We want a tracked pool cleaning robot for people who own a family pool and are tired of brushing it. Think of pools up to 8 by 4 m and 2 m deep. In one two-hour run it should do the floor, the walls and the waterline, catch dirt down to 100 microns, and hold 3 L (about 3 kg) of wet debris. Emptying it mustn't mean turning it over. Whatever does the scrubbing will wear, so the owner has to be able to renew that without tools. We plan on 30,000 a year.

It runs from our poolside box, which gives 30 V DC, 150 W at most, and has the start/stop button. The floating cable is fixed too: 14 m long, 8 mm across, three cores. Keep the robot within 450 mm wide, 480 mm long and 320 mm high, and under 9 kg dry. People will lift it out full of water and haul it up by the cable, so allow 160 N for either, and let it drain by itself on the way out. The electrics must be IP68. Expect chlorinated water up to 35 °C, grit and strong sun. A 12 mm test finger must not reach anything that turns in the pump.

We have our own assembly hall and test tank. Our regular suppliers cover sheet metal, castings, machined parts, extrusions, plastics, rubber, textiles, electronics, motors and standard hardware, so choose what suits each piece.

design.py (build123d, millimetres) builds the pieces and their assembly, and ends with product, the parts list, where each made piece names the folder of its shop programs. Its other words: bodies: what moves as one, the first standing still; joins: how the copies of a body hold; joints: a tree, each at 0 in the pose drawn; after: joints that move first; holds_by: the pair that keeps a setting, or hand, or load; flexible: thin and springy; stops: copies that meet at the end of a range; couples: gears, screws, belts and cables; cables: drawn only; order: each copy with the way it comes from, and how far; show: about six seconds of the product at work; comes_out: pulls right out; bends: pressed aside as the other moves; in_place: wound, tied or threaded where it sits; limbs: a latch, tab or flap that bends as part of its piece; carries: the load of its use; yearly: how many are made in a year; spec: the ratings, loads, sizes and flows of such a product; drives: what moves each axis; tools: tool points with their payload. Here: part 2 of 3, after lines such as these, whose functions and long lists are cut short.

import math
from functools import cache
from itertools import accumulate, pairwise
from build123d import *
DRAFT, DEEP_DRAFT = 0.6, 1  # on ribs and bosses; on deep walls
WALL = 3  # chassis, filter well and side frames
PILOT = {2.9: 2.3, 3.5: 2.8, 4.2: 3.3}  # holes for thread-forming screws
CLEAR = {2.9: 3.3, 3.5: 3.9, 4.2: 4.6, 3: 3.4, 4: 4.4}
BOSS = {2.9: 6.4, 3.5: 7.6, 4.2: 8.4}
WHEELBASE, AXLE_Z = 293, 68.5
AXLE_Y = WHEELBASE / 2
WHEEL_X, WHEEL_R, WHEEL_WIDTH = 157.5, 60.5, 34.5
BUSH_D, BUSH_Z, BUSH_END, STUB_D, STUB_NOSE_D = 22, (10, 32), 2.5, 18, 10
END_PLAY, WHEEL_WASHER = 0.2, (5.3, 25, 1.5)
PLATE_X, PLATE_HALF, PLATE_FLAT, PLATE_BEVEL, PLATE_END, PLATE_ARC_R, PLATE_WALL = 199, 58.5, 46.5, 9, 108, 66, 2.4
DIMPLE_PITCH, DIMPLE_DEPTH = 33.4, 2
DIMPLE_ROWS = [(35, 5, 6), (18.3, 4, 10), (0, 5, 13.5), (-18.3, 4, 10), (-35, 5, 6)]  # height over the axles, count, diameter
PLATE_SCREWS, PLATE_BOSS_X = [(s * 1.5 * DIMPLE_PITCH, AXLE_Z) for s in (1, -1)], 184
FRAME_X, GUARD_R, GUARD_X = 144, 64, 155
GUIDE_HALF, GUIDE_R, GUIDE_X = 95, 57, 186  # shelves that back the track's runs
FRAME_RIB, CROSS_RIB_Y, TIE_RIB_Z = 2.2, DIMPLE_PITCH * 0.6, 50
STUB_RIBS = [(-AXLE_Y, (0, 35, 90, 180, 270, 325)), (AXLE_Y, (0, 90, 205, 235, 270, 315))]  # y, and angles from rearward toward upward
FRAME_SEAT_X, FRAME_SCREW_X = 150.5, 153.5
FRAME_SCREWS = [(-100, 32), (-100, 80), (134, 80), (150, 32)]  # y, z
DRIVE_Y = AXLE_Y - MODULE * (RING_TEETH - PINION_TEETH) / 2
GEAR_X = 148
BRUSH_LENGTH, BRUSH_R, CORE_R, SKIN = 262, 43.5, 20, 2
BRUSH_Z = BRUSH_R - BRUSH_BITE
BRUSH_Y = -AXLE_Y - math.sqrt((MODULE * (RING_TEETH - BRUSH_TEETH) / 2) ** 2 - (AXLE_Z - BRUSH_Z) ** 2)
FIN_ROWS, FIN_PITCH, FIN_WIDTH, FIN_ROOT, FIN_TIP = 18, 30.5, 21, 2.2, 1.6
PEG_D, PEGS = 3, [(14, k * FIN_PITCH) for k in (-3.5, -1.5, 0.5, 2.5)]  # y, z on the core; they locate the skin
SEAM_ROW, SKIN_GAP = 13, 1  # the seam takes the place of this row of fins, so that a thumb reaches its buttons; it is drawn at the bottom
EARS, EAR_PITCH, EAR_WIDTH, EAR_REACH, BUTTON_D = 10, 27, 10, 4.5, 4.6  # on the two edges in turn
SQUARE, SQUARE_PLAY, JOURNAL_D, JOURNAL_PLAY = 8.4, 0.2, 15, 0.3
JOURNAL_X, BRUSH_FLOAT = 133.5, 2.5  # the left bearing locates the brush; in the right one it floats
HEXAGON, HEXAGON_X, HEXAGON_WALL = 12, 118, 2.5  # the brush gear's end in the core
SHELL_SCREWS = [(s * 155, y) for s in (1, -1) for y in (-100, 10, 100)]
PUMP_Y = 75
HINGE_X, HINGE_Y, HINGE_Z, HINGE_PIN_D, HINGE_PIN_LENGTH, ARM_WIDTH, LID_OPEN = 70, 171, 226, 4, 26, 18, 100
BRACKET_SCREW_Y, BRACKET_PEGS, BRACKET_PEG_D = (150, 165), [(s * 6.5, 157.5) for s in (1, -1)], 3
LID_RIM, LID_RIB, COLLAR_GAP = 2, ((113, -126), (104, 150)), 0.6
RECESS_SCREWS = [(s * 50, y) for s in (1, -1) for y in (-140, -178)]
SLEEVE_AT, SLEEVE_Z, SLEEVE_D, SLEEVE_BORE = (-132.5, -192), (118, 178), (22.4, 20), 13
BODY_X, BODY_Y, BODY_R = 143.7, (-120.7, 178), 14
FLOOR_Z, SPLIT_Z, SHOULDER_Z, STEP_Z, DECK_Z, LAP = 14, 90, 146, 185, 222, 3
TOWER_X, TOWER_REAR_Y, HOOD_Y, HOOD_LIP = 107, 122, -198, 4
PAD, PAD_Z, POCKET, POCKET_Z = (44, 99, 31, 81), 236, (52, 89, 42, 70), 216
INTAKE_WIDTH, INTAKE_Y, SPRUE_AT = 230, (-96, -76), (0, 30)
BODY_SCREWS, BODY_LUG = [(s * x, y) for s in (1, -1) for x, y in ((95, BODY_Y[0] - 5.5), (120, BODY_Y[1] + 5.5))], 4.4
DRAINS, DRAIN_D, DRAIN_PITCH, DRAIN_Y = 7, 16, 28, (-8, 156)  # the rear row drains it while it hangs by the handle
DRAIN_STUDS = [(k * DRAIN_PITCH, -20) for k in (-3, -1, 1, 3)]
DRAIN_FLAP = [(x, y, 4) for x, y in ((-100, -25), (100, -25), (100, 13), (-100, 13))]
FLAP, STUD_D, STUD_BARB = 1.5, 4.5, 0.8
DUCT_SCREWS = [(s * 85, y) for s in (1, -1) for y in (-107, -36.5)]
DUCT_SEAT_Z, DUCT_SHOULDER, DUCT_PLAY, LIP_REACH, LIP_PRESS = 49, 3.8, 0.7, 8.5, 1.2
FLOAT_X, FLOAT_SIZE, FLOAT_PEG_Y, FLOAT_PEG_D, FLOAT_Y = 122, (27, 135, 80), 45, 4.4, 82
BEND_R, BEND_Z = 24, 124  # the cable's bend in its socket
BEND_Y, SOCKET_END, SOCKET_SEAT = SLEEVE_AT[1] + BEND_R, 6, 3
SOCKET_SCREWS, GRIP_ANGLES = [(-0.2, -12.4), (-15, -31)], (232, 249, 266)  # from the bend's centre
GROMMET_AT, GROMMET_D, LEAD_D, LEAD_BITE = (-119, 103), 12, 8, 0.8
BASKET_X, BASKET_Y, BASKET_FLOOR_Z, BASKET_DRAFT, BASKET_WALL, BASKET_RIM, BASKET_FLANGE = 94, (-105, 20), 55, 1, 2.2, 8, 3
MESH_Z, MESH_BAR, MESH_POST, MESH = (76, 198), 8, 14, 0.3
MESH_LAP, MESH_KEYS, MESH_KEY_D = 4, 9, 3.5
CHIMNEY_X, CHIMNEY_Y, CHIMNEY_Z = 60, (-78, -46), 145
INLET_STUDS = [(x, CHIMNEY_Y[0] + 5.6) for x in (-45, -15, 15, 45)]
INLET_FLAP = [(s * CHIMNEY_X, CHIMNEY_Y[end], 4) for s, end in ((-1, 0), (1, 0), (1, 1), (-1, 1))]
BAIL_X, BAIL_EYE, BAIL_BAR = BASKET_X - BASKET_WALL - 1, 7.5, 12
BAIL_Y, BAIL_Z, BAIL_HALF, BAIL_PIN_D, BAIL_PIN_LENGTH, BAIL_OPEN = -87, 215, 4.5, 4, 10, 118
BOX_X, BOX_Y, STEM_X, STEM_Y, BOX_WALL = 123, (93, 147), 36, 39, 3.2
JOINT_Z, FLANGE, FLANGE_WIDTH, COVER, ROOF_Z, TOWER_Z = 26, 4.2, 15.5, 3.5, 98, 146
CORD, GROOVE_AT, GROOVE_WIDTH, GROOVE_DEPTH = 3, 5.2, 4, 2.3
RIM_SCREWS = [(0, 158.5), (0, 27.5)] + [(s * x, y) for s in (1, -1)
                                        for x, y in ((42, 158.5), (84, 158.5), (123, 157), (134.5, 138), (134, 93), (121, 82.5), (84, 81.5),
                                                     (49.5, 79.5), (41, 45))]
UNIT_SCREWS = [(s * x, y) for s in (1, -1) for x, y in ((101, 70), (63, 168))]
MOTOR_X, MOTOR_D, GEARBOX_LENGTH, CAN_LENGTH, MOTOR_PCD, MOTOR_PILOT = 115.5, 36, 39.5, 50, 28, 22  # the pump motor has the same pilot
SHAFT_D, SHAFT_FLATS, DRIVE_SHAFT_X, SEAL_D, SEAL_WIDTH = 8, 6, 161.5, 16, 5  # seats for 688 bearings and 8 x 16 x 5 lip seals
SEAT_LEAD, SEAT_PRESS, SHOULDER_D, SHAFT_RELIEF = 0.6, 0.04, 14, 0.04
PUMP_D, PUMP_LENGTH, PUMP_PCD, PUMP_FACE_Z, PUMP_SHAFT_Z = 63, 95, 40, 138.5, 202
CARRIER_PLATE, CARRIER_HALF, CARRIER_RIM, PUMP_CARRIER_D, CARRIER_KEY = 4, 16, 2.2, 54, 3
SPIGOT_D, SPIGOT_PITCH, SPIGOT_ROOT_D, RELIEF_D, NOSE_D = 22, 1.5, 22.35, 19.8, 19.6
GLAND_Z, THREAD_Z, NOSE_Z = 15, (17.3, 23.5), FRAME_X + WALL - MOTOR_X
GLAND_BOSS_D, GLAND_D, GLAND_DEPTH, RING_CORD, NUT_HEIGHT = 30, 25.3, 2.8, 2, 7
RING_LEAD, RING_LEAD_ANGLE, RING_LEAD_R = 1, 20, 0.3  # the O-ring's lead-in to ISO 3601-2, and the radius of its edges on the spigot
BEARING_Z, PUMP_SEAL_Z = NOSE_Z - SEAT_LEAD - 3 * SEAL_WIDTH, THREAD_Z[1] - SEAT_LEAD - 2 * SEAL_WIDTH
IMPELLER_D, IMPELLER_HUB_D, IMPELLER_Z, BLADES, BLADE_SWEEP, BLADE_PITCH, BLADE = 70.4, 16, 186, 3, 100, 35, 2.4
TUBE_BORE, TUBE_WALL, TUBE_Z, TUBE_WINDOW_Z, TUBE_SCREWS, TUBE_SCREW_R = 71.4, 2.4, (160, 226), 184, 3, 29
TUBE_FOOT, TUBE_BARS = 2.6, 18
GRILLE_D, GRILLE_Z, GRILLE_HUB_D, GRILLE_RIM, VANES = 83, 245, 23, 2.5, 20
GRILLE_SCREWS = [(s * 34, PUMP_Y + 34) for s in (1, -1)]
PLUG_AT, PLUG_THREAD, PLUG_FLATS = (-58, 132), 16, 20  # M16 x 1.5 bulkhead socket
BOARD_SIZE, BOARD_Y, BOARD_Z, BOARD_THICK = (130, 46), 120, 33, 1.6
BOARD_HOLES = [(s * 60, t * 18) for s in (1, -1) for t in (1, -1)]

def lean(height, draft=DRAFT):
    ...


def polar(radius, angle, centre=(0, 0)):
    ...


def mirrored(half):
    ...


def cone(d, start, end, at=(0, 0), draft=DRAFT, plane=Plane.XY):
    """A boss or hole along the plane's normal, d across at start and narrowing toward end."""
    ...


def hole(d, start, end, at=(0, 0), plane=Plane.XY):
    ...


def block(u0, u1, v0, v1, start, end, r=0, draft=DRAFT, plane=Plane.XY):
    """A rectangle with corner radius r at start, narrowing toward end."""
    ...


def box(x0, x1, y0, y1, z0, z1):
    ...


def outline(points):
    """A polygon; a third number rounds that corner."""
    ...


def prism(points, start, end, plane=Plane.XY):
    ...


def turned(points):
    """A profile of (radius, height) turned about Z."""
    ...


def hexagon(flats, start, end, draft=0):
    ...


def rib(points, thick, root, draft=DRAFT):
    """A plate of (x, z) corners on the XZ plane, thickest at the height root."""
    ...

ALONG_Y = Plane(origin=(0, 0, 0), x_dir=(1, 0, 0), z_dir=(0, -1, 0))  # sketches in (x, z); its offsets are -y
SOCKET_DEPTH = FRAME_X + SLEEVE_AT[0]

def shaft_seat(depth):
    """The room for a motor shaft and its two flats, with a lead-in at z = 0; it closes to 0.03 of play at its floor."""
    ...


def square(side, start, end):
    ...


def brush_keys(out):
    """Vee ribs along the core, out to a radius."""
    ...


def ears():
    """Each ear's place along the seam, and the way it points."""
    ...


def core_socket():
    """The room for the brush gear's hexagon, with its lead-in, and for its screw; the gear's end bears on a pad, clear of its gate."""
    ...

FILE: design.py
@cache
def make_brush_core():
    """A spindle of crossed webs and discs, with a hub for the gear and a square for the bush; notches drive the skin, and buttons hold it."""
    half, web, root = BRUSH_LENGTH / 2, 3, CORE_R + SKIN
    discs = [(k + 0.5) * FIN_PITCH for k in range(-4, 4)] + [s * (half - web / 2) for s in (1, -1)]
    button = turned([(0, CORE_R - 1), (PEG_D / 2, CORE_R - 1), (PEG_D / 2, root), (BUTTON_D / 2, root), (BUTTON_D / 2, root + 0.5), (1, root + 1.8),
                     (0, root + 1.8)])
    with BuildPart() as core:
        for way in (CORE_R + 1, -CORE_R - 1):
            add(block(-web / 2, web / 2, -GEAR_X - 1, half + 1, 0, way, 0, DRAFT, Plane.YZ))
            for z in discs:
                add(block(-CORE_R - 1, CORE_R + 1, z - web / 2, z + web / 2, 0, way, 0, DRAFT, Plane.YZ))
        add(box(-web / 2, web / 2, -CORE_R - 1, CORE_R + 1, -GEAR_X, half))
        add(hole(2 * CORE_R, -half, half) + square(SQUARE, -GEAR_X, 0), mode=Mode.INTERSECT)
        add(brush_keys(CORE_R + 1), mode=Mode.SUBTRACT)
        add([hole(JOURNAL_D + 4, HEXAGON_X - HEXAGON_WALL, JOURNAL_X - JOURNAL_PLAY), hole(BOSS[3.5], HEXAGON_X - 14, HEXAGON_X)])
        add(core_socket(), mode=Mode.SUBTRACT)
        add([ALONG_Y * Pos(0, z) * button for z, _ in ears()])
        add([cone(PEG_D + 0.2, 0, -root, at, DRAFT, Plane.YZ) & hole(2 * root + 0.6, -half, half) for at in PEGS])
    return core.part


def fin_row(row):
    """The fins of one row, on a face at x = 0; every other row is shifted by half a pitch."""
    half, height = BRUSH_LENGTH / 2, BRUSH_R - CORE_R - SKIN
    section = [(-1, -FIN_ROOT / 2), (height, -FIN_TIP / 2), (height, FIN_TIP / 2), (-1, FIN_ROOT / 2)]
    middles = [(k - row % 2 / 2) * FIN_PITCH for k in range(-4, 5 + row % 2)]
    return [prism(section, max(z - FIN_WIDTH / 2, -half), min(z + FIN_WIDTH / 2, half)) for z in middles]


def skin_seam():
    """A slit along the skin, which goes round each ear."""
    half, depth = BRUSH_LENGTH / 2, (CORE_R - 2, CORE_R + SKIN + 1)

    def ear(z, way, grow, root):
        side, tip = EAR_WIDTH / 2 + grow, way * (EAR_REACH + grow)
        return prism([(root, z - side), (tip, z - side, 3 + grow), (tip, z + side, 3 + grow), (root, z + side)], *depth, ALONG_Y)

    slit = box(-SKIN_GAP / 2, SKIN_GAP / 2, -depth[0], -depth[1], -half, half)
    return slit + [ear(z, way, SKIN_GAP, 0) for z, way in ears()] - [ear(z, way, 0, -way * SKIN_GAP) for z, way in ears()]


@cache
def make_brush_skin():
    """Open along a seam, it wraps round the core, and its ears button onto it; so it is changed with the brush in place."""
    root = CORE_R + SKIN
    with BuildPart() as skin:
        Cylinder(root, BRUSH_LENGTH)
        add([Rot(0, 0, (row + 0.5) * 360 / FIN_ROWS) * Pos(root, 0) * fin for row in range(FIN_ROWS) if row != SEAM_ROW for fin in fin_row(row)])
        Cylinder(CORE_R, BRUSH_LENGTH, mode=Mode.SUBTRACT)
        add(brush_keys(CORE_R + 0.5))
        add(skin_seam(), mode=Mode.SUBTRACT)
        add([hole(PEG_D, 0, root + 0.2, (0, z), ALONG_Y) for z, _ in ears()], mode=Mode.SUBTRACT)
        add([hole(PEG_D, 0, 1 - CORE_R, at, Plane.YZ) for at in PEGS], mode=Mode.SUBTRACT)
    return skin.part


@cache
def make_brush_bush():
    """Sits on the core's square and runs in the right side frame."""
    flange, length = JOURNAL_X - JOURNAL_PLAY - BRUSH_LENGTH / 2, GEAR_X - BRUSH_LENGTH / 2
    with BuildPart() as bush:
        add(turned([(0, 0), (JOURNAL_D / 2 + 4, 0), (JOURNAL_D / 2 + 4, flange), (JOURNAL_D / 2, flange),
                    (JOURNAL_D / 2 - lean(length), length - 0.6), (JOURNAL_D / 2 - 0.7, length), (0, length)]))
        add(square(SQUARE + SQUARE_PLAY, 0, length), mode=Mode.SUBTRACT)
        add(Rot(0, 0, 45) * block(*[-SQUARE / 2 - 0.4, SQUARE / 2 + 0.4] * 2, length, 7.5, 0, DEEP_DRAFT), mode=Mode.SUBTRACT)  # relief beyond the grip
    return bush.part


# ---------------------------------------------------------------- Side frames and plates

def stadium(r, start, end, draft=DRAFT):
    with BuildPart() as part:
        for x, less in ((start, 0), (end, lean(end - start, draft))):
            with BuildSketch(Plane.YZ.offset(x)), Locations((0, AXLE_Z)):
                SlotCenterToCenter(WHEELBASE, 2 * (r - less))
        loft(ruled=True)
    return part.part


def stub_ribs():
    """Hold the stubs square against the track's pull. They end in guard, shelves and cross ribs; a tie passes under the drive's slot."""
    face, half, shelf = FRAME_X + WALL, FRAME_RIB / 2, GUIDE_R - 1.4
    with BuildPart() as ribs:
        for y, angles in STUB_RIBS:
            add([block(0, AXLE_Y, -half, half, face, GUARD_X, 0, DRAFT, Plane((0, y, AXLE_Z), x_dir=(0, *polar(1, a)), z_dir=(1, 0, 0))) for a in angles])
        add(block(0, AXLE_Y + GUARD_R, TIE_RIB_Z - half, TIE_RIB_Z + half, face, GUARD_X, 0, DRAFT, Plane.YZ))
        add(stadium(GUARD_R - 1.3, FRAME_X, GUIDE_X, 0), mode=Mode.INTERSECT)
        add([box(FRAME_X, GUIDE_X, -GUIDE_HALF, GUIDE_HALF, AXLE_Z + s * shelf, AXLE_Z + s * GUARD_R) for s in (1, -1)], mode=Mode.SUBTRACT)
        add(box(FRAME_X, GUIDE_X, -CROSS_RIB_Y, CROSS_RIB_Y, 0, 2 * AXLE_Z), mode=Mode.SUBTRACT)
        add([cone(BOSS[3.5] + 3, GUARD_X, face, at, DEEP_DRAFT, Plane.YZ) for at in FRAME_SCREWS], mode=Mode.SUBTRACT)  # room for the screw heads
    return ribs.part


@cache
def side_frame():
    """What both side frames share: guard, ribbed stubs, track guides, screw cups, and the slot that places the drive pinion."""
    face, side, shoulder = FRAME_X + WALL, Plane.YZ, WHEEL_X + BUSH_Z[1] - BUSH_END - END_PLAY
    nose = WHEEL_X + BUSH_Z[1] + END_PLAY
    with BuildPart() as frame:
        add(stadium(GUARD_R, FRAME_X, GUARD_X))
        add(stadium(GUARD_R - 2.6, face, GUARD_X, -DRAFT), mode=Mode.SUBTRACT)
        for s in (1, -1):
            add(block(-GUIDE_HALF, GUIDE_HALF, AXLE_Z + s * GUIDE_R, AXLE_Z + s * (GUIDE_R - 2.8), face, GUIDE_X, 0, DRAFT, side))
        for y in (-CROSS_RIB_Y, CROSS_RIB_Y):
            add(block(y - FRAME_RIB / 2, y + FRAME_RIB / 2, AXLE_Z - GUIDE_R + 1, AXLE_Z + GUIDE_R - 1, face, face + 18, 0, DRAFT, side))
        add(stub_ribs())
        for at in ((AXLE_Y, AXLE_Z), (-AXLE_Y, AXLE_Z)):
            add(cone(STUB_D, face, shoulder, at, DRAFT, side))
            add(cone(STUB_D - 6, FRAME_X, shoulder - 3, at, DRAFT, side), mode=Mode.SUBTRACT)
            add(cone(STUB_NOSE_D, shoulder, nose, at, 3, side))
            add(cone(BOSS[4.2] - 0.8, shoulder - 3, shoulder - 11, at, DRAFT, side))
            add(hole(PILOT[4.2], shoulder - 11, nose, at, side), mode=Mode.SUBTRACT)
        for at in PLATE_SCREWS:
            add(cone(15.5, face, PLATE_BOSS_X, at, DRAFT, side))
            add(cone(10.5, FRAME_X, PLATE_BOSS_X - WALL, at, DRAFT, side), mode=Mode.SUBTRACT)
            add(hole(CLEAR[3.5], FRAME_X, PLATE_BOSS_X, at, side), mode=Mode.SUBTRACT)
        for at in FRAME_SCREWS:
            add(cone(BOSS[3.5] + 6, face, FRAME_SCREW_X, at, DEEP_DRAFT, side))
            add(cone(BOSS[3.5] + 0.3, FRAME_X, FRAME_SEAT_X, at, DEEP_DRAFT, side), mode=Mode.SUBTRACT)
            add(hole(CLEAR[3.5], FRAME_X, FRAME_SCREW_X, at, side), mode=Mode.SUBTRACT)
        slot = NOSE_D / 2 + 0.1
        add(block(DRIVE_Y - slot, DRIVE_Y + slot, AXLE_Z - slot - 0.3, AXLE_Z + GUARD_R + 2 * slot, FRAME_X, GUARD_X, slot - 0.2, -DRAFT, side),
            mode=Mode.SUBTRACT)  # the drive carrier's nose drops into it
    return frame.part


@cache
def make_side_frame_left():
    """Its long bearing lies between the brush core's hub and the gear's teeth."""
    brush, end, bore = (BRUSH_Y, BRUSH_Z), WHEEL_X - JOURNAL_PLAY, JOURNAL_D + JOURNAL_PLAY
    with BuildPart() as frame:
        add(side_frame())
        add([cone(JOURNAL_D + 6, FRAME_X, x, brush, DRAFT, Plane.YZ) for x in (JOURNAL_X, end)])
        add([cone(bore, end, JOURNAL_X, brush, DRAFT, Plane.YZ), cone(bore + 1.2, end, end - 0.8, brush, 45, Plane.YZ)], mode=Mode.SUBTRACT)
    return frame.part


def socket_screws():
    return [(BEND_Y + y, BEND_Z + z) for y, z in SOCKET_SCREWS]


@cache
def make_side_frame_right():
    """The brush floats in its bearing, and two bosses carry the cable socket."""
    brush, mouth, bore = (BRUSH_Y, BRUSH_Z), -JOURNAL_X - BRUSH_FLOAT, JOURNAL_D + JOURNAL_PLAY
    seat = SLEEVE_AT[0] - SOCKET_SEAT
    with BuildPart() as frame:
        add(mirror(side_frame(), Plane.YZ, mode=Mode.PRIVATE))
        add(cone(JOURNAL_D + 6, -FRAME_X, mouth, brush, DRAFT, Plane.YZ))
        add([cone(bore, mouth, -FRAME_X - WALL, brush, DRAFT, Plane.YZ), cone(bore + 1.2, mouth, mouth - 0.8, brush, 45, Plane.YZ)], mode=Mode.SUBTRACT)
        add([cone(BOSS[3.5], -FRAME_X, seat, at, DRAFT, Plane.YZ) for at in socket_screws()])
        add([cone(PILOT[3.5], seat, -FRAME_X - WALL, at, DRAFT, Plane.YZ) for at in socket_screws()], mode=Mode.SUBTRACT)
    return frame.part


def plate_body(inset=0, depth=PLATE_BEVEL + 2.5):
    """The side plate's outside, face on z = 0: bevelled above and below, and cut away round both wheels."""
    section = mirrored([(PLATE_HALF - inset + 0.05, -depth - inset), (PLATE_HALF - inset, -PLATE_BEVEL - inset / 2),
                        (PLATE_FLAT - inset / 3, -inset, 4)])
    with BuildPart() as body:
        add(prism(section, inset - PLATE_END, PLATE_END - inset, Plane.YZ))
        for s in (1, -1):
            add(cone(2 * (PLATE_ARC_R + inset), 0, -20, (s * AXLE_Y, 0), 2), mode=Mode.SUBTRACT)
    return body.part


@cache
def make_side_plate():
    dimples = [((k - (count - 1) / 2) * DIMPLE_PITCH, y, d) for y, count, d in DIMPLE_ROWS for k in range(count)]
    boss = PLATE_BOSS_X - PLATE_X
    with BuildPart() as plate:
        add(plate_body())
        add(plate_body(PLATE_WALL), mode=Mode.SUBTRACT)
        add([cone(d + 3, -PLATE_WALL, -DIMPLE_DEPTH - 1.8, (x, y), 15) for x, y, d in dimples])
        add([cone(d, 0, -DIMPLE_DEPTH, (x, y), 20) for x, y, d in dimples], mode=Mode.SUBTRACT)
        for x, _ in PLATE_SCREWS:
            add(cone(BOSS[3.5], -PLATE_WALL, boss, (x, 0)))
            add(cone(PILOT[3.5], boss, -PLATE_WALL + 0.6, (x, 0)), mode=Mode.SUBTRACT)
    return plate.part


# ---------------------------------------------------------------- Chassis, filter well and water path

def tub(inset, end):
    """The body's outline at the joint of chassis and well, narrowing toward the height end."""
    return block(inset - BODY_X, BODY_X - inset, BODY_Y[0] + inset, BODY_Y[1] - inset, SPLIT_Z, end, BODY_R - inset, DEEP_DRAFT)


def drain_studs():
    return [(x, row + y) for row in DRAIN_Y for x, y in DRAIN_STUDS]


def floor_openings():
    """The intake slot, the two rows of drain holes, and the holes for their flaps' studs."""
    drains = [cone(DRAIN_D, FLOOR_Z, FLOOR_Z + WALL, ((k - (DRAINS - 1) / 2) * DRAIN_PITCH, y), -3) for y in DRAIN_Y for k in range(DRAINS)]
    studs = [hole(STUD_D, FLOOR_Z, FLOOR_Z + WALL, at) for at in drain_studs()]
    return [block(-INTAKE_WIDTH / 2, INTAKE_WIDTH / 2, *INTAKE_Y, FLOOR_Z, FLOOR_Z + WALL, 6, -3), *drains, *studs]


def shaft_notch():
    """Lets the drive carriers' noses drop into the side walls; tongues on the well close it."""
    r = NOSE_D / 2 + 0.5
    half = [(r - 0.1, AXLE_Z - r, r - 0.3), (r + 0.3, SPLIT_Z + LAP)]
    return prism([(DRIVE_Y + y, *rest) for y, *rest in mirrored(half)], -BODY_X - 1, BODY_X + 1, Plane.YZ)


def body_lug(at):
    """Stands out from the chassis' front or rear wall; a screw from below draws the upper half onto it."""
    (x, y), r = at, BOSS[3.5] / 2 + 0.5
    way = math.copysign(1, y)
    return block(x - r, x + r, y + way * r, y - way * 7.5, SPLIT_Z, SPLIT_Z - BODY_LUG, 1.5, 2)


def frame_pilot(side, at):
    return cone(PILOT[3.5], side * FRAME_SEAT_X, side * (BODY_X - 5), at, DRAFT, Plane.YZ)


@cache
def make_chassis():
    floor = FLOOR_Z + WALL
    with BuildPart() as chassis:
        add(tub(0, FLOOR_Z))
        fillet(chassis.edges().group_by(Axis.Z)[0], 5)
        add(tub(WALL / 2 + 0.1, SPLIT_Z + LAP - 0.3))  # lip that locates the well
        add([body_lug(at) for at in BODY_SCREWS])
        with BuildPart(mode=Mode.SUBTRACT) as room:
            add(tub(WALL, floor))
            fillet(room.edges().group_by(Axis.Z)[0], 2)
            add(block(WALL - BODY_X, BODY_X - WALL, BODY_Y[0] + WALL, BODY_Y[1] - WALL, SPLIT_Z, SPLIT_Z + LAP, BODY_R - WALL, -DEEP_DRAFT))
        for x in (-DRAIN_PITCH * 3.9, -DRAIN_PITCH / 2, DRAIN_PITCH / 2, DRAIN_PITCH * 3.9):
            add(block(x - 0.9, x + 0.9, DUCT_SCREWS[1][1] + 9, BODY_Y[1] - 2.5, floor, floor + 2.4))  # floor ribs
        add(block(2.5 - BODY_X, BODY_X - 2.5, DRAIN_Y[0] + 20, DRAIN_Y[0] + 22, floor, floor + 9))
        add([cone(BOSS[3.5], floor, JOINT_Z, at) for at in UNIT_SCREWS])
        add([hole(PILOT[3.5], JOINT_Z, FLOOR_Z + 1.5, at) for at in UNIT_SCREWS], mode=Mode.SUBTRACT)
        (x, z), r = GROMMET_AT, GROMMET_D / 2
        tongue = block(x - r + 0.1, x + r - 0.1, BODY_Y[0] + 0.4, BODY_Y[0] + WALL - 0.1, SPLIT_Z, z - r / 2)
        add(tongue - hole(GROMMET_D, 0, -BODY_Y[0], GROMMET_AT, ALONG_Y))  # the grommet sits on it
        sides = [(s, at) for s in (1, -1) for at in FRAME_SCREWS]
        add([cone(BOSS[3.5], s * (BODY_X - 2.5), s * FRAME_SEAT_X, at, DEEP_DRAFT, Plane.YZ) for s, at in sides])  # the side frames' cups fit over these
        add([frame_pilot(s, at) for s, at in sides], mode=Mode.SUBTRACT)
        add([hole(CLEAR[3.5], SPLIT_Z - BODY_LUG, SPLIT_Z, at) for at in BODY_SCREWS], mode=Mode.SUBTRACT)
        add(floor_openings(), mode=Mode.SUBTRACT)
        add([hole(CLEAR[3.5], FLOOR_Z, floor, at) for at in DUCT_SCREWS], mode=Mode.SUBTRACT)
        add(shaft_notch(), mode=Mode.SUBTRACT)
    return chassis.part


def well_body(inset=0):
    """Skirt, hinge step, tower and the deck's two pads, as one stepped body."""
    front = BODY_Y[0] + inset + lean(SHOULDER_Z - inset - SPLIT_Z, DEEP_DRAFT)
    rear = BODY_Y[1] - inset - lean(SHOULDER_Z - inset - SPLIT_Z, DEEP_DRAFT)
    with BuildPart() as body:
        add(tub(inset, SHOULDER_Z - inset))
        add(block(inset - TOWER_X, TOWER_X - inset, front, rear, SHOULDER_Z - inset, STEP_Z - inset, 10 - inset, DEEP_DRAFT))
        add(block(inset - TOWER_X, TOWER_X - inset, front, TOWER_REAR_Y - inset, SHOULDER_Z - inset, DECK_Z - inset, 10 - inset, DEEP_DRAFT))
        for s in (1, -1):
            add(block(s * (PAD[0] + inset), s * (PAD[1] - inset), PAD[2] + inset, PAD[3] - inset, DECK_Z - inset, PAD_Z - inset, 8 - inset, 2))
            add(block(s * (POCKET[0] - inset), s * (POCKET[1] + inset), POCKET[2] - inset, POCKET[3] + inset, PAD_Z, POCKET_Z - inset, 4 + inset, 2),
                mode=Mode.SUBTRACT)
    return body.part


def basket_body(inset=0, floor=None):
    return block(inset - BASKET_X, BASKET_X - inset, BASKET_Y[0] + inset, BASKET_Y[1] - inset, DECK_Z,
                 BASKET_FLOOR_Z + (inset if floor is None else floor), 13 - inset, BASKET_DRAFT)


def well_mouth():
    """Takes the basket, and lets the heads of the bail's pins pass."""
    mouth = block(-BASKET_X - 0.5, BASKET_X + 0.5, BASKET_Y[0] - 0.5, BASKET_Y[1] + 0.5, DECK_Z, DECK_Z - WALL - 1, 13.5, BASKET_DRAFT)
    return mouth + block(-BASKET_X - 3.5, BASKET_X + 3.5, BAIL_Y - 4.7, BAIL_Y + 4.7, DECK_Z, DECK_Z - WALL - 1, 1, BASKET_DRAFT)


def cable_notch():
    """Takes the grommet from below; a tongue on the chassis closes it."""
    (x, z), r = GROMMET_AT, GROMMET_D / 2
    return prism([(x + u, *rest) for u, *rest in mirrored([(r + 0.3, SPLIT_Z), (r - 0.05, z + r, r - 0.1)])], -BODY_Y[0] + 1, -BODY_Y[0] - WALL - 1,
                 ALONG_Y)

def hood_notch():
    """Lets the hood pass the cable socket and the cable, which stay with the chassis."""
    edge, inner, wall = SLEEVE_AT[0] + SOCKET_DEPTH + 0.4, GROMMET_AT[0] + 9, BODY_Y[0] + 0.02
    return prism([(-BODY_X - 1, HOOD_Y - 1), (edge, HOOD_Y - 1), (edge, BEND_Y + SOCKET_END, 10), (inner, wall - 14, 10), (inner, wall),
                  (-BODY_X - 1, wall)], SPLIT_Z - HOOD_LIP, SPLIT_Z + WALL)


@cache
def make_filter_well():
    """Closes the suction chamber from above, and carries basket, deck, hinge brackets, floats, shell and the hood over the brush."""
    hood, nose = SPLIT_Z + WALL, NOSE_D / 2 + 0.4
    with BuildPart() as well:
        add(well_body())
        add(block(-BODY_X, BODY_X, HOOD_Y, BODY_Y[0] + 2 * BODY_R, SPLIT_Z, hood, 6, DEEP_DRAFT))
        add(block(7 - BODY_X, BODY_X - 7, HOOD_Y, HOOD_Y + 2.2, SPLIT_Z, SPLIT_Z - HOOD_LIP, 0, 2))
        for x in (-80, -30, 30, 80):
            add(Plane((x, BODY_Y[0], 0), x_dir=(0, -1, 0)) * rib([(-1, hood), (BODY_Y[0] - HOOD_Y - 8, hood), (BODY_Y[0] - HOOD_Y - 12, hood + 8),
                                                                  (-1, hood + 17)], 2.2, hood))
        for x, y in BODY_SCREWS:
            add(cone(BOSS[3.5], SPLIT_Z, SPLIT_Z + 13, (x, y)))
            add(block(x - 1.5, x + 1.5, y, y - math.copysign(7, y), SPLIT_Z, SPLIT_Z + 13))
        add(well_body(WALL), mode=Mode.SUBTRACT)
        add(tub(WALL / 2 - 0.1, SPLIT_Z + LAP), mode=Mode.SUBTRACT)
        add([cone(PILOT[3.5], SPLIT_Z, SPLIT_Z + 13, at) for at in BODY_SCREWS], mode=Mode.SUBTRACT)
        add([block(s * (BODY_X - WALL + 0.1), s * (BODY_X - 0.3), DRIVE_Y - nose, DRIVE_Y + nose, SPLIT_Z + LAP, AXLE_Z + nose / 2) for s in (1, -1)])
        add(hole(2 * nose, -BODY_X, BODY_X, (DRIVE_Y, AXLE_Z), Plane.YZ), mode=Mode.SUBTRACT)
        add(well_mouth(), mode=Mode.SUBTRACT)
        add(hole(TUBE_BORE + 2 * TUBE_WALL + 3.2, DECK_Z - WALL, DECK_Z, (0, PUMP_Y)), mode=Mode.SUBTRACT)
        for at in GRILLE_SCREWS:
            add(cone(BOSS[3.5], DECK_Z - WALL, DECK_Z - 11, at))
            add(hole(PILOT[3.5], DECK_Z - 11, DECK_Z, at), mode=Mode.SUBTRACT)
        for x, y in SHELL_SCREWS:
            s = math.copysign(1, x)
            add(block(s * (BODY_X - 3), x + s * 6, y - 8, y + 8, SHOULDER_Z - WALL, SHOULDER_Z, 0, DEEP_DRAFT))
            for side in (-6.5, 6.5):
                gusset = prism([(s * (BODY_X - 2), GUARD_R + AXLE_Z + 1), (x + s * 2, SHOULDER_Z - WALL), (s * (BODY_X - 2), SHOULDER_Z - WALL)],
                               -y - 9, -y + 9, ALONG_Y)
                add(gusset & block(y + side - 1.1, y + side + 1.1, SPLIT_Z, SHOULDER_Z, s * (BODY_X - 2), x + s * 2, 0, DRAFT, Plane.YZ))
            add(hole(CLEAR[3.5], SHOULDER_Z - WALL, SHOULDER_Z, (x, y)), mode=Mode.SUBTRACT)
        for s in (1, -1):
            add([cone(FLOAT_PEG_D, SHOULDER_Z, SHOULDER_Z + 18, (s * FLOAT_X, FLOAT_Y + t * FLOAT_PEG_Y)) for t in (1, -1)])
            add([hole(CLEAR[3.5], STEP_Z - WALL, STEP_Z, (s * HINGE_X, y)) for y in BRACKET_SCREW_Y], mode=Mode.SUBTRACT)
            add([hole(BRACKET_PEG_D + 0.1, STEP_Z - WALL, STEP_Z, (s * HINGE_X + x, y)) for x, y in BRACKET_PEGS], mode=Mode.SUBTRACT)
        add([hole(CLEAR[3.5], SPLIT_Z, hood, at) for at in RECESS_SCREWS], mode=Mode.SUBTRACT)
        add(cable_notch(), mode=Mode.SUBTRACT)
        add(hood_notch(), mode=Mode.SUBTRACT)
    return well.part


@cache
def make_float():
    """Sits high and over the motors, so that the robot sinks level; the shell keeps it on its pegs."""
    width, length, height = FLOAT_SIZE
    with BuildPart() as foam:
        add(block(-width / 2, width / 2, -length / 2, length / 2, 0, height, 6, 1.5))
        fillet(foam.edges().group_by(Axis.Z)[-1], 4)
        add([cone(FLOAT_PEG_D - 0.2, 0, 19, (0, s * FLOAT_PEG_Y)) for s in (1, -1)], mode=Mode.SUBTRACT)
    return foam.part


def duct_neck(grow=0):
    """The spigot's outline at its foot, grown outward: half width, front, rear, corner radius."""
    less = DUCT_PLAY - grow
    return CHIMNEY_X - less, CHIMNEY_Y[0] + less, CHIMNEY_Y[1] - less, 6 + grow


def duct_body(inset=0):
    """A funnel from the floor slot to a shoulder for the seal, and a spigot that enters the basket's chimney."""
    floor, (half, front, rear, r) = FLOOR_Z + WALL, duct_neck(DUCT_SHOULDER - inset)
    rows = [(floor, INTAKE_WIDTH / 2 + 4 - inset, INTAKE_Y[0] - 3.5 + inset, rear + 0.8, 6 - inset),
            (floor + 8 - inset * 0.7, INTAKE_WIDTH / 2 + 3.5 - inset, INTAKE_Y[0] - 3 + inset, rear + 0.6, 6 - inset),
            (DUCT_SEAT_Z - inset, half + inset * 0.8, front, rear, r)]
    with BuildPart() as body:
        for z, half, front, rear, r in rows:
            with BuildSketch(Plane.XY.offset(z)), Locations((0, (front + rear) / 2)):
                RectangleRounded(2 * half, rear - front, r)
        loft(ruled=True)
        half, front, rear, r = duct_neck(-inset)
        add(block(-half, half, front, rear, DUCT_SEAT_Z - inset, BASKET_FLOOR_Z + 12, r, 1.5))
    return body.part


@cache
def make_intake_duct():
    floor, half = FLOOR_Z + WALL, INTAKE_WIDTH / 2 + 8
    with BuildPart() as duct:
        add(duct_body())
        add(block(-half, half, DUCT_SCREWS[0][1] - 4.5, DUCT_SCREWS[1][1] + 4.5, floor, floor + 2.4, 8, 2))
        add([cone(BOSS[3.5], floor + 1, floor + 12, at) for at in DUCT_SCREWS])
        add(duct_body(2.2), mode=Mode.SUBTRACT)
        add([cone(PILOT[3.5], floor, floor + 12, at) for at in DUCT_SCREWS], mode=Mode.SUBTRACT)
    return duct.part


@cache
def make_duct_seal():
    """Stretched over the duct's spigot. Its lip is drawn free: the basket's floor bends it down, so that no water goes round the mesh."""
    half, front, rear, r = duct_neck(-0.15)
    tip = BASKET_FLOOR_Z + LIP_PRESS - DUCT_SEAT_Z
    section = [(0, 0), (DUCT_SHOULDER - 0.4, 0), (DUCT_SHOULDER - 0.4, 2), (LIP_REACH + 1, tip - 1), (LIP_REACH + 0.5, tip), (LIP_REACH, tip),
               (0.6, 2.4), (0, 2.4)]
    with BuildPart() as seal:
        with BuildSketch(Plane.XY.offset(DUCT_SEAT_Z), mode=Mode.PRIVATE) as neck, Locations((0, (front + rear) / 2)):
            RectangleRounded(2 * half, rear - front, r)
        with BuildSketch(Plane((0, rear, DUCT_SEAT_Z), x_dir=(0, 1, 0), z_dir=(1, 0, 0))):
            add(outline(section))
        sweep(path=neck.sketch.wire())
    return seal.part


def flap(corners, studs, wall):
    """A sheet under z = 0, whose barbed studs are pulled through a wall above it."""
    r, barb = STUD_D / 2, STUD_D / 2 + STUD_BARB
    with BuildPart() as sheet:
        add(prism(corners, -FLAP, 0))
        with Locations(*studs):
            add(turned([(0, 0), (r, 0), (r, wall), (barb, wall), (barb, wall + 0.8), (r - 0.7, wall + 3), (0, wall + 3)]))
    return sheet.part


@cache
def make_drain_flap():
    """Suction holds it shut; it lets the water out when the robot is lifted."""
    return flap(DRAIN_FLAP, DRAIN_STUDS, WALL)


@cache
def make_inlet_flap():
    """Lies studs down on the chimney. The flow lifts it; it keeps the debris in the basket when the pump stops."""
    return flap(INLET_FLAP, INLET_STUDS, BASKET_WALL)


def chimney(grow=0):
    return block(-CHIMNEY_X - grow, CHIMNEY_X + grow, CHIMNEY_Y[0] - grow, CHIMNEY_Y[1] + grow, BASKET_FLOOR_Z, CHIMNEY_Z - BASKET_WALL + grow,
                 6.5 + grow, DEEP_DRAFT)


def basket_walls(inset=0):
    """The plane of each wall's outside, or one inset from it, at the middle of its upper edge, and the wall's half length: rear, front, left, right."""
    middle, half = sum(BASKET_Y) / 2, (BASKET_Y[1] - BASKET_Y[0]) / 2
    tilt = math.tan(math.radians(BASKET_DRAFT))
    return [(Plane((x * (BASKET_X - inset), middle + y * (half - inset), DECK_Z), x_dir=(-y, x, 0), z_dir=(x, y, -tilt)), BASKET_X if y else half)
            for x, y in ((0, 1), (0, -1), (1, 0), (-1, 0))]


def mesh_window(half, margin=0):
    """The right half of a wall's window, in the wall's plane."""
    low, high = MESH_Z[0] - DECK_Z - margin, MESH_Z[1] - DECK_Z + margin
    return [(half - MESH_POST - 4 + margin - lean(v, BASKET_DRAFT), v, 3) for v in (low, high)]


@cache
def make_basket():
    """Moulded over the four panels of mesh. They lie flush in the walls' inside, so the flow presses them onto frame and bars."""
    flange = DECK_Z + BASKET_FLANGE
    rim = (-BASKET_X - 6, BASKET_X + 6, BASKET_Y[0] - 6, BASKET_Y[1] + 6)
    with BuildPart() as basket:
        add(basket_body())
        add(block(*rim, DECK_Z, flange + BASKET_RIM, 13, DEEP_DRAFT))
        add(block(*(v - math.copysign(2.4, v) for v in rim), flange, flange + BASKET_RIM, 10.6, -2), mode=Mode.SUBTRACT)
        add(basket_body(BASKET_WALL), mode=Mode.SUBTRACT)
        add(block(BASKET_WALL - BASKET_X, BASKET_X - BASKET_WALL, BASKET_Y[0] + BASKET_WALL, BASKET_Y[1] - BASKET_WALL, DECK_Z, flange,
                  13 - BASKET_WALL, -3), mode=Mode.SUBTRACT)  # the open bail leans on this flared edge
        add(chimney(BASKET_WALL))
        add(chimney(), mode=Mode.SUBTRACT)
        add(block(4 - CHIMNEY_X, CHIMNEY_X - 4, CHIMNEY_Y[0] + 10, CHIMNEY_Y[1] - 2.5, CHIMNEY_Z - BASKET_WALL, CHIMNEY_Z, 3, 2), mode=Mode.SUBTRACT)
        add([hole(STUD_D, CHIMNEY_Z - BASKET_WALL, CHIMNEY_Z, at) for at in INLET_STUDS], mode=Mode.SUBTRACT)
        for wall, half in basket_walls():
            low, high = mesh_window(half)
            bar = MESH_BAR / 2
            panes = [[(s * u, v, r) for u, v, r in (low, high, (bar, high[1], 3), (bar, low[1], 3))]
                     for s in (1, -1)] if half == BASKET_X else [mirrored([low, high])]
            inward = Vector(wall.z_dir.X, wall.z_dir.Y, 0) * -(BASKET_WALL + 0.2)
            add([Solid.extrude(wall.offset(0.1) * outline(pane), inward) for pane in panes], mode=Mode.SUBTRACT)
        rest, foot = BAIL_Z - BAIL_HALF, BASKET_FLOOR_Z + 1
        spine = rib([(lean(DECK_Z - foot, BASKET_DRAFT) + 1, foot), (15, foot), (8, rest), (2, rest)], 4.8, foot)
        for y, way in zip(BASKET_Y, (1, -1)):  # stiffens each middle bar against the flow; the bail lies on the rear one
            add(Plane((0, y, 0), x_dir=(0, way, 0)) * spine)
        add(mesh_inserts(), mode=Mode.SUBTRACT)
        add(hole(CLEAR[BAIL_PIN_D], -BASKET_X, BASKET_X, (BAIL_Y, BAIL_Z), Plane.YZ), mode=Mode.SUBTRACT)
    return basket.part


def mesh_outline(half):
    return mirrored(mesh_window(half, MESH_LAP))


def mesh_keys(half):
    """Holes in a long panel, through which the middle bar is tied to its inner face."""
    step = (MESH_Z[1] - MESH_Z[0]) / MESH_KEYS
    return [(0, MESH_Z[0] - DECK_Z + (k + 0.5) * step) for k in range(MESH_KEYS)] if half == BASKET_X else []


def mesh_panel(half):
    # 100 micron woven mesh, whose weave the melt fills under the frame; drawn as a sheet
    with BuildPart() as panel:
        add(prism(mesh_outline(half), 0, MESH))
        for at in mesh_keys(half):
            add(hole(MESH_KEY_D, 0, MESH, at), mode=Mode.SUBTRACT)
    return panel.part


def mesh_inserts():
    return [wall * mesh_panel(half) for wall, half in basket_walls(BASKET_WALL)]


@cache
def make_long_mesh():
    return mesh_panel(basket_walls()[0][1])


@cache
def make_short_mesh():
    return mesh_panel(basket_walls()[2][1])


@cache
def make_basket_bail():
    """Folds flat inside the basket's rim; its eyes lie on its own X axis."""
    half, reach, height = BAIL_X, BASKET_Y[1] - BAIL_Y - BASKET_WALL - 1.5, BAIL_HALF
    with BuildPart() as bail:
        for way in (height, -height):
            add(block(-half, half, -20, reach, 0, way, 12, DEEP_DRAFT) - block(3.6 - half, half - 3.6, -30, reach - BAIL_BAR, 0, way, 1.5,
                                                                               -DEEP_DRAFT))
            pocket = block(2.2 - half, half - 2.2, 0, reach - 2.2, way, way * 0.27, 9.8, DEEP_DRAFT) & block(-half, half, reach - BAIL_BAR + 2.2,
                                                                                                             reach, way, way * 0.27, 0, DEEP_DRAFT)
            add(pocket, mode=Mode.SUBTRACT)  # the bar is an I
        add(box(-half, half, 0, reach, -height, height), mode=Mode.INTERSECT)
        for s in (1, -1):
            add(hole(2 * height, s * (half - BAIL_EYE), s * half, (0, 0), Plane.YZ))
        add(hole(BAIL_PIN_D - 0.06, -half, half, (0, 0), Plane.YZ), mode=Mode.SUBTRACT)
    return bail.part


# ---------------------------------------------------------------- Sealed motor unit and pump

def tee(grow):
    """The T-shaped plan of the motor box, grown from its inside."""
    outer, inner = 6 + grow, max(18 - grow, 2)
    return outline(mirrored([(STEM_X + grow, STEM_Y - grow, 28 + grow), (STEM_X + grow, BOX_Y[0] - grow, inner),
                             (BOX_X + grow, BOX_Y[0] - grow, outer), (BOX_X + grow, BOX_Y[1] + grow, outer)]))


def tee_body(grow, start, end, draft=DRAFT):
    return Solid.make_loft([Pos(0, 0, z) * tee(grow - less).outer_wire() for z, less in ((start, 0), (end, lean(end - start, draft)))], ruled=True)


def housing_body(grow=0):
    """The bar for the gear motors and the tower for the pump motor."""
    return tee_body(grow, JOINT_Z, ROOF_Z + grow) + cone(PUMP_D + 5 + 2 * grow, ROOF_Z - 1, TOWER_Z + grow, (0, PUMP_Y))


def motor_screws():
    return [polar(MOTOR_PCD / 2, a) for a in range(45, 360, 90)]


def pump_screws():
    return [polar(PUMP_PCD / 2, a) for a in range(45, 360, 90)]


def tube_screws():
    return [polar(TUBE_SCREW_R, 90 + k * 360 / TUBE_SCREWS, (0, PUMP_Y)) for k in range(TUBE_SCREWS)]


def motor_faces():
    """The face of each motor, with its shaft along +Z: left, right, pump."""
    return [Plane((s * MOTOR_X, DRIVE_Y, AXLE_Z), x_dir=(0, s, 0), z_dir=(s, 0, 0)) for s in (1, -1)] + [Plane((0, PUMP_Y, PUMP_FACE_Z))]


def gland():
    """The hole for a carrier's spigot, and the room for its O-ring."""
    room = cone(GLAND_D, GLAND_Z, GLAND_Z - GLAND_DEPTH) + cone(GLAND_D + 0.8, GLAND_Z, GLAND_Z - GLAND_DEPTH / 2, draft=RING_LEAD_ANGLE)
    return room + cone(SPIGOT_ROOT_D + 0.2, GLAND_Z, CARRIER_PLATE + 2)


@cache
def make_motor_housing():
    """Only the three spigots and the cable's socket pierce it."""
    roof, key = TOWER_Z + BOX_WALL, PUMP_Y - PUMP_CARRIER_D / 2
    with BuildPart() as housing:
        add(housing_body(BOX_WALL))
        add(tee_body(FLANGE_WIDTH, JOINT_Z, JOINT_Z + FLANGE, DEEP_DRAFT))
        add([cone(BOSS[3.5] + 2, JOINT_Z, JOINT_Z + FLANGE, at, DEEP_DRAFT) for at in UNIT_SCREWS])
        add([box(x - 4.5, x + 4.5, y, y + math.copysign(12, DRIVE_Y - y), JOINT_Z, JOINT_Z + FLANGE) for x, y in UNIT_SCREWS])
        add([cone(BOSS[2.9], JOINT_Z + FLANGE, JOINT_Z + 11, at) for at in RIM_SCREWS])
        add([face * cone(GLAND_BOSS_D, CARRIER_PLATE, GLAND_Z) for face in motor_faces()])
        add(housing_body(), mode=Mode.SUBTRACT)
        add(tee_body(GROOVE_AT + GROOVE_WIDTH / 2, JOINT_Z, JOINT_Z + GROOVE_DEPTH, 0) - tee_body(GROOVE_AT - GROOVE_WIDTH / 2, JOINT_Z,
                                                                                                  JOINT_Z + GROOVE_DEPTH, 0), mode=Mode.SUBTRACT)
        add([cone(PILOT[2.9], JOINT_Z, JOINT_Z + 11, at) for at in RIM_SCREWS] + [hole(CLEAR[4], JOINT_Z, JOINT_Z + FLANGE, at)
                                                                                  for at in UNIT_SCREWS], mode=Mode.SUBTRACT)
        add([face * gland() for face in motor_faces()], mode=Mode.SUBTRACT)
        add(block(-CARRIER_KEY / 2, CARRIER_KEY / 2, key - 3, key + 4, TOWER_Z, TOWER_Z - 3))  # keys the pump carrier
        add([cone(BOSS[2.9], roof, TUBE_Z[0], at) for at in tube_screws()])
        add([hole(PILOT[2.9], roof + 0.5, TUBE_Z[0], at) for at in tube_screws()], mode=Mode.SUBTRACT)
        add(hole(PLUG_THREAD + 0.3, ROOF_Z, ROOF_Z + BOX_WALL, PLUG_AT), mode=Mode.SUBTRACT)
        for s in (1, -1):  # two ribs keep the socket from turning
            x = PLUG_AT[0] + s * (PLUG_FLATS / 2 + 1.1)
            add(block(x - 1, x + 1, PLUG_AT[1] - 7, PLUG_AT[1] + 7, ROOF_Z + BOX_WALL, ROOF_Z + BOX_WALL + 3.5))
    return housing.part


def spigot_lead():
    """The cone that leads the O-ring from the thread's relief onto its land, in (radius, height): foot and top."""
    foot = GLAND_Z - RING_LEAD
    r = SPIGOT_ROOT_D / 2 - lean(foot - CARRIER_PLATE)
    return [(r, foot), (r - lean(RING_LEAD, RING_LEAD_ANGLE), GLAND_Z)]


def spigot_outside(end):
    """The turned part of a spigot in (radius, height): relief, thread and, if it ends beyond that, nose."""
    r, (low, high), relief, nose = SPIGOT_D / 2, THREAD_Z, RELIEF_D / 2, NOSE_D / 2
    thread = [(relief, GLAND_Z), (relief, low), (r, low), (r, high - 1), (r - 1, high)]
    return thread + [(nose, high), (nose, end - 0.5), (nose - 0.5, end)] * (end > high)


def spigot_inside(end, floor):
    """The seat for bearing and seals in (radius, height), from its mouth down to the shoulder."""
    r = (SEAL_D - SEAT_PRESS) / 2
    return [(r + 0.3, end), (r, end - SEAT_LEAD), (r, floor), (SHOULDER_D / 2, floor)]


def spigot(end, floor):
    r, bore = SPIGOT_ROOT_D / 2, SHOULDER_D / 2
    return turned([(bore + lean(floor), 0), (r, 0), (r, CARRIER_PLATE), *[(*at, RING_LEAD_R) for at in spigot_lead()], *spigot_outside(end),
                   *spigot_inside(end, floor)])


def carrier_webs(reach, top):
    """Four webs between the screws tie the spigot to the rim."""
    return [Rot(0, 0, a) * block(SPIGOT_D / 2 - 1, reach, -1.5, 1.5, CARRIER_PLATE, top) for a in range(0, 360, 90)]


def pilot_seat():
    return cone(MOTOR_PILOT + 0.15, 0, 2.6) + cone(MOTOR_PILOT + 1, 0, 0.5, draft=45)


@cache
def make_drive_carrier():
    """Its rim leans with the wall's draft, and its upper edge lies against the roof, which takes the gear motor's torque."""
    half, top, rim = CARRIER_HALF, ROOF_Z - AXLE_Z - 0.1, CARRIER_RIM
    wall = [(v, BOX_X - MOTOR_X - lean(AXLE_Z + v - JOINT_Z)) for v in (-half, top)]
    with BuildPart() as carrier:
        add(block(-half, half, -half, top, 0, wall[0][1], 3))
        add(block(rim - half, half - rim, rim - half, top - rim, wall[0][1], CARRIER_PLATE, 1), mode=Mode.SUBTRACT)
        add(prism([*wall, (top, wall[0][1])], -half, half, Plane.YZ), mode=Mode.SUBTRACT)
        add(carrier_webs(half - 1, wall[1][1] - 0.2))
        add(block(1 - half, half - 1, half - rim, half, CARRIER_PLATE, wall[1][1] - 0.2))
        add(cone(SPIGOT_D - 1, 0, CARRIER_PLATE), mode=Mode.SUBTRACT)
        add(spigot(NOSE_Z, BEARING_Z))
        add([pilot_seat(), *(hole(CLEAR[3], 0, CARRIER_PLATE, at) for at in motor_screws())], mode=Mode.SUBTRACT)
    return carrier.part


@cache
def make_pump_carrier():
    """Its rim bears on the tower's roof, and a key there takes the pump motor's torque."""
    r, top = PUMP_CARRIER_D / 2, TOWER_Z - PUMP_FACE_Z
    with BuildPart() as carrier:
        add(cone(PUMP_CARRIER_D, 0, top))
        add(cone(PUMP_CARRIER_D - 2 * CARRIER_RIM, top, CARRIER_PLATE), mode=Mode.SUBTRACT)
        add(carrier_webs(r - 1, top - 0.2))
        add(block(-CARRIER_KEY / 2 - 0.1, CARRIER_KEY / 2 + 0.1, -r - 1, 4.5 - r, top, CARRIER_PLATE), mode=Mode.SUBTRACT)
        add(cone(SPIGOT_D - 1, 0, CARRIER_PLATE), mode=Mode.SUBTRACT)
        add(spigot(THREAD_Z[1], PUMP_SEAL_Z))
        add([pilot_seat(), *(hole(CLEAR[4], 0, CARRIER_PLATE, at) for at in pump_screws())], mode=Mode.SUBTRACT)
    return carrier.part


@cache
def make_housing_cover():
    posts = [(x, BOARD_Y + y) for x, y in BOARD_HOLES]
    with BuildPart() as cover:
        add(tee_body(FLANGE_WIDTH, JOINT_Z, JOINT_Z - COVER, DEEP_DRAFT))
        add(tee_body(-0.4, JOINT_Z, JOINT_Z + 3, 2) - tee_body(-2.4, JOINT_Z, JOINT_Z + 3, -2))  # lip that locates it
        add([block(x - 1, x + 1, BOX_Y[0] + 2, BOX_Y[1] - 2, JOINT_Z, JOINT_Z + 2.8, 0, 2) for x in (-90, -36, 36, 90)])
        add(block(-1, 1, STEM_Y + 2, BOX_Y[1] - 2, JOINT_Z, JOINT_Z + 2.8, 0, 2))
        add([cone(BOSS[2.9], JOINT_Z, BOARD_Z, at) for at in posts])
        add([hole(PILOT[2.9], JOINT_Z - 1.5, BOARD_Z, at) for at in posts] + [hole(CLEAR[2.9], JOINT_Z - COVER, JOINT_Z, at) for at in RIM_SCREWS],
            mode=Mode.SUBTRACT)
    return cover.part


@cache
def make_housing_gasket():
    """A 3 mm cord round the T, with its middle plane at z = 0."""
    path = tee(GROOVE_AT).outer_wire()
    with BuildPart() as gasket:
        with BuildSketch(Plane(path @ 0, z_dir=path % 0)):
            Circle(CORD / 2)
        sweep(path=path)
    return gasket.part


@cache
def make_control_board():
    with BuildPart() as board:
        with BuildSketch():
            Rectangle(*BOARD_SIZE)
            with Locations(*BOARD_HOLES):
                Circle(1.6, mode=Mode.SUBTRACT)
        extrude(amount=BOARD_THICK)
    return board.part


def helix_sweep(corners):
    """Carries a section of (radius, height, rise, overrun at both ends) through a blade's sweep; rise is 1 where the corner climbs the helix."""
    angles = [BLADE_SWEEP * k / 8 for k in range(9)]
    sections = [[(r, overrun * (1 - 2 * a / BLADE_SWEEP), z + rise * BLADE_PITCH * a / 360) for r, z, rise, overrun in corners] for a in angles]
    return Solid.make_loft([Wire.make_polygon(section).rotate(Axis.Z, -a) for section, a in zip(sections, angles)])


def under_blades(outer):
    """The room below the blades, out to a radius."""
    inner, top = SHAFT_D / 2 + 1.5, 1 + BLADE / 2
    room = helix_sweep([(inner, -1, 0, 0.5), (outer, -1, 0, 0.5), (outer, top, 1, 0.15), (inner, top, 1, 0.15)])
    return [room.rotate(Axis.Z, k * 360 / BLADES) for k in range(BLADES)]


@cache
def make_impeller():
    """Lifts the water when it turns anticlockwise from above, which tightens its screw; under each blade the hub is drafted the other way."""
    height, inner, outer = PUMP_SHAFT_Z - IMPELLER_Z, SHAFT_D / 2 + 2, IMPELLER_D / 2
    with BuildPart() as impeller:
        add(cone(IMPELLER_HUB_D, 0, height + 3, draft=DEEP_DRAFT))
        add(under_blades(IMPELLER_HUB_D), mode=Mode.SUBTRACT)
        add(cone(IMPELLER_HUB_D - 1.2, height + 2, 0, draft=DEEP_DRAFT))
        with PolarLocations(0, BLADES):
            add(helix_sweep([(inner, 1, 1, 0), (outer, 1, 1, 0), (outer, 1 + BLADE, 1, 0), (inner, 1 + BLADE, 1, 0)]))
        add(shaft_seat(height), mode=Mode.SUBTRACT)
        add(hole(CLEAR[4], height, height + 3), mode=Mode.SUBTRACT)
    return impeller.part


def tube_bore():
    """Round about the impeller; in the cage it has a flat for each bar."""
    foot = TUBE_Z[0] + TUBE_FOOT
    rings = [[(*polar(TUBE_BORE / 2 - 0.1 - lean(TUBE_WINDOW_Z - z), 90 + (k + 0.5) * 360 / TUBE_BARS), z) for k in range(TUBE_BARS)]
             for z in (foot, TUBE_WINDOW_Z)]
    return Solid.make_loft([Wire.make_polygon(ring) for ring in rings], ruled=True) + cone(TUBE_BORE, TUBE_WINDOW_Z, TUBE_Z[1], draft=-DRAFT)


@cache
def make_flow_tube():
    """Stands on a cage over the pump motor; the water enters between the bars, and a finger can't."""
    low, high = TUBE_Z
    r = TUBE_BORE / 2
    with BuildPart() as tube:
        with PolarLocations(0, TUBE_BARS, 90):
            add(block(r - 2, r + 6, -2, 2, TUBE_WINDOW_Z, low, 0, DEEP_DRAFT))
        add(cone(TUBE_BORE + 2 * TUBE_WALL, TUBE_WINDOW_Z, low), mode=Mode.INTERSECT)
        add(cone(TUBE_BORE + 2 * TUBE_WALL, TUBE_WINDOW_Z, high, draft=-DRAFT))
        add(tube_bore(), mode=Mode.SUBTRACT)
        add(cone(TUBE_BORE - 2.4, low + TUBE_FOOT, low, draft=2))
        add(cone(2 * TUBE_SCREW_R - 9, low + TUBE_FOOT, low, draft=-2), mode=Mode.SUBTRACT)
        with PolarLocations(TUBE_SCREW_R, TUBE_SCREWS, 90):
            add(hole(CLEAR[2.9], low, low + TUBE_FOOT), mode=Mode.SUBTRACT)
    return tube.part


@cache
def make_outlet_grille():
    """Stands on z = 0 over the flow tube; its vanes straighten the jet and keep fingers from the impeller."""
    height, r, spigot = GRILLE_Z - DECK_Z, GRILLE_D / 2, TUBE_Z[1] - DECK_Z + COLLAR_GAP
    bore, seat, hub = TUBE_BORE / 2 + 0.7, TUBE_BORE / 2 + TUBE_WALL + 1.4, GRILLE_HUB_D / 2
    with BuildPart() as grille:
        add(turned([(seat + 0.2, 0), (r, 0), (r - 0.1, spigot + 2.4), (bore + 2.6, spigot + 2.6), (bore + 2.3, height - GRILLE_RIM),
                    (r, height - GRILLE_RIM), (r - 0.1, height), (bore - 0.4, height), (bore, spigot), (seat, spigot)]))
        for x, y in GRILLE_SCREWS:
            reach, angle = math.hypot(x, y - PUMP_Y), math.degrees(math.atan2(y - PUMP_Y, x))
            add(Rot(0, 0, angle) * block(r - 1.5, reach + 5, -5, 5, 0, 2.6, 0, 2))
            add(hole(CLEAR[3.5], 0, 2.6, (x, y - PUMP_Y)), mode=Mode.SUBTRACT)
        with PolarLocations(0, VANES):
            add(rib([(hub - 1, height - 12), (bore + 1, height - 12), (bore + 1, height), (hub - 1, height)], 1.7, height))
        add(cone(GRILLE_HUB_D, height, height - 12))
        add(cone(GRILLE_HUB_D - 4.4, height - 12, height - 2.2), mode=Mode.SUBTRACT)
    return grille.part


# ---------------------------------------------------------------- Bought parts

def pan_screw(d, length, head, height, tip):
    with BuildPart() as screw:
        add(turned([(0, -length), (tip[0], -length), (d / 2, tip[1] - length), (d / 2, 0), (head / 2, 0), (head / 2, height, height * 0.45),
                    (0, height)]))
        for angle in (0, 90):
            add(Rot(0, 0, angle) * prism([(-d * 0.5, height), (0, height * 0.3), (d * 0.5, height)], -d * 0.12, d * 0.12, ALONG_Y),
                mode=Mode.SUBTRACT)  # cross recess
    return screw.part


@cache
def make_tapping_screw(d, length):
    return pan_screw(d, length, 1.9 * d, 0.83 * d, (0.1 * d, 0.8 * d))


@cache
def make_machine_screw(d, length):
    """ISO 7045"""
    return pan_screw(d, length, {3: 5.6, 4: 8}[d], {3: 2.4, 4: 3.1}[d], (0.39 * d, 0.12 * d))


@cache
def make_ring(bore, outside, thick):
    """A washer, or a ring of a ball bearing."""
    with BuildPart() as ring:
        add(turned([(bore / 2, 0), (outside / 2, 0), (outside / 2, thick), (bore / 2, thick)]))
    return ring.part


@cache
def make_lip_seal():
    """8 x 16 x 5; its open side, toward +Z, faces the water. Each shaft has two, with grease between them."""
    r, out = SHAFT_D / 2, SEAL_D / 2
    with BuildPart() as seal:
        add(turned([(r + 1, 0.5), (r + 1.5, 0.5), (r + 1.9, 0), (out - 0.3, 0), (out, 0.5), (out, SEAL_WIDTH), (out - 1.1, SEAL_WIDTH),
                    (out - 1.1, 1.4), (r + 1.6, 1.4), (r + 1.8, 4.6), (r + 1, 4.6), (r - 0.15, 3.6), (r + 1, 1.4)]))
    return seal.part


@cache
def make_spigot_ring():
    with BuildPart() as ring:
        Torus((SPIGOT_D + RING_CORD) / 2, RING_CORD / 2)
    return ring.part


@cache
def make_spigot_nut():
    """M22 x 1.5; its collar, on z = 0, shuts the O-ring in."""
    with BuildPart() as nut:
        add([hole(GLAND_BOSS_D + 1.5, 0, 1.5), hexagon(27, 1.5, NUT_HEIGHT)])
        add([hole(SPIGOT_D, 0, NUT_HEIGHT), hole(SPIGOT_D + 0.4, 0, 1.5)], mode=Mode.SUBTRACT)
    return nut.part


@cache
def make_hinge_pin():
    # ISO 8742: the ridges on its middle third, 4.25 across, bite into the arm; drawn plain
    with BuildPart() as pin:
        Cylinder(HINGE_PIN_D / 2, HINGE_PIN_LENGTH)
        chamfer(pin.edges().filter_by(GeomType.CIRCLE), 0.4)
    return pin.part


@cache
def make_bail_pin():
    # ISO 8746: its ridges, 4.25 across, bite into the bail; drawn plain
    r, length = BAIL_PIN_D / 2, BAIL_PIN_LENGTH
    with BuildPart() as pin:
        with BuildSketch(Plane.XZ):
            with BuildLine():
                TangentArc((0, 2.4), (3.5, 0), tangent=(1, 0))
                Polyline((3.5, 0), (r, 0), (r, 1.2 - length), (r - 0.5, -length), (0, -length), (0, 2.4))
            make_face()
        revolve(axis=Axis.Z)
    return pin.part


@cache
def make_gear_motor():
    """Its face lies on z = 0, and the shaft leaves along +Z."""
    end = -GEARBOX_LENGTH - CAN_LENGTH
    with BuildPart() as motor:
        add(turned([(0, end - 2), (5.5, end - 2), (5.5, end), (MOTOR_D / 2 - 0.3, end, 1.2), (MOTOR_D / 2 - 0.3, -GEARBOX_LENGTH),
                    (MOTOR_D / 2, -GEARBOX_LENGTH), (MOTOR_D / 2, 0),
                    (MOTOR_PILOT / 2, 0), (MOTOR_PILOT / 2, 2.5), (SHAFT_D / 2 + 0.1, 2.5), (SHAFT_D / 2 + 0.1, -7), (0, -7)]))
        add([hole(3, 0, -7, at) for at in motor_screws()], mode=Mode.SUBTRACT)
        add([box(s * 12 - 0.25, s * 12 + 0.25, -1.6, 1.6, end - 5, end) for s in (1, -1)])  # terminals
    return motor.part


def motor_shaft(length, flat, seat):
    """8 mm stainless, with two flats and an M4 hole in its end. Beyond the height seat it is thinner, so a bearing passes the seals' tracks freely."""
    r, track = SHAFT_D / 2, (SHAFT_D - SHAFT_RELIEF) / 2
    with BuildPart() as shaft:
        add(turned([(0, -7), (r, -7), (r, seat), (track, seat + 0.5), (track, length - 1.2), (r - 0.5, length), (2, length), (2, length - 10),
                    (0, length - 10)]))
        add([box(s * SHAFT_FLATS / 2, s * SHAFT_D, -SHAFT_D, SHAFT_D, length - flat, length) for s in (1, -1)], mode=Mode.SUBTRACT)
    return shaft.part


@cache
def make_gear_motor_shaft():
    return motor_shaft(DRIVE_SHAFT_X - MOTOR_X, DRIVE_SHAFT_X - GEAR_X + 1, BEARING_Z + SEAL_WIDTH)

@cache
def make_pump_motor():
    """Its face lies on z = 0; it has two 608 bearings of its own."""
    r = PUMP_D / 2
    with BuildPart() as motor:
        add(turned([(0, -PUMP_LENGTH - 3), (13, -PUMP_LENGTH - 3), (13, -PUMP_LENGTH), (r, -PUMP_LENGTH, 2), (r, 0, 1), (MOTOR_PILOT / 2, 0),
                    (MOTOR_PILOT / 2, 2.4), (SHAFT_D / 2 + 0.1, 2.4), (SHAFT_D / 2 + 0.1, -7), (0, -7)]))
        add([hole(4, 0, -8, at) for at in pump_screws()], mode=Mode.SUBTRACT)
        add([box(s * 20 - 2.4, s * 20 + 2.4, -0.4, 0.4, -PUMP_LENGTH - 7, -PUMP_LENGTH) for s in (1, -1)])  # terminals
    return motor.part


@cache
def make_pump_shaft():
    return motor_shaft(PUMP_SHAFT_Z - PUMP_FACE_Z, PUMP_SHAFT_Z - IMPELLER_Z + 1, CARRIER_PLATE)
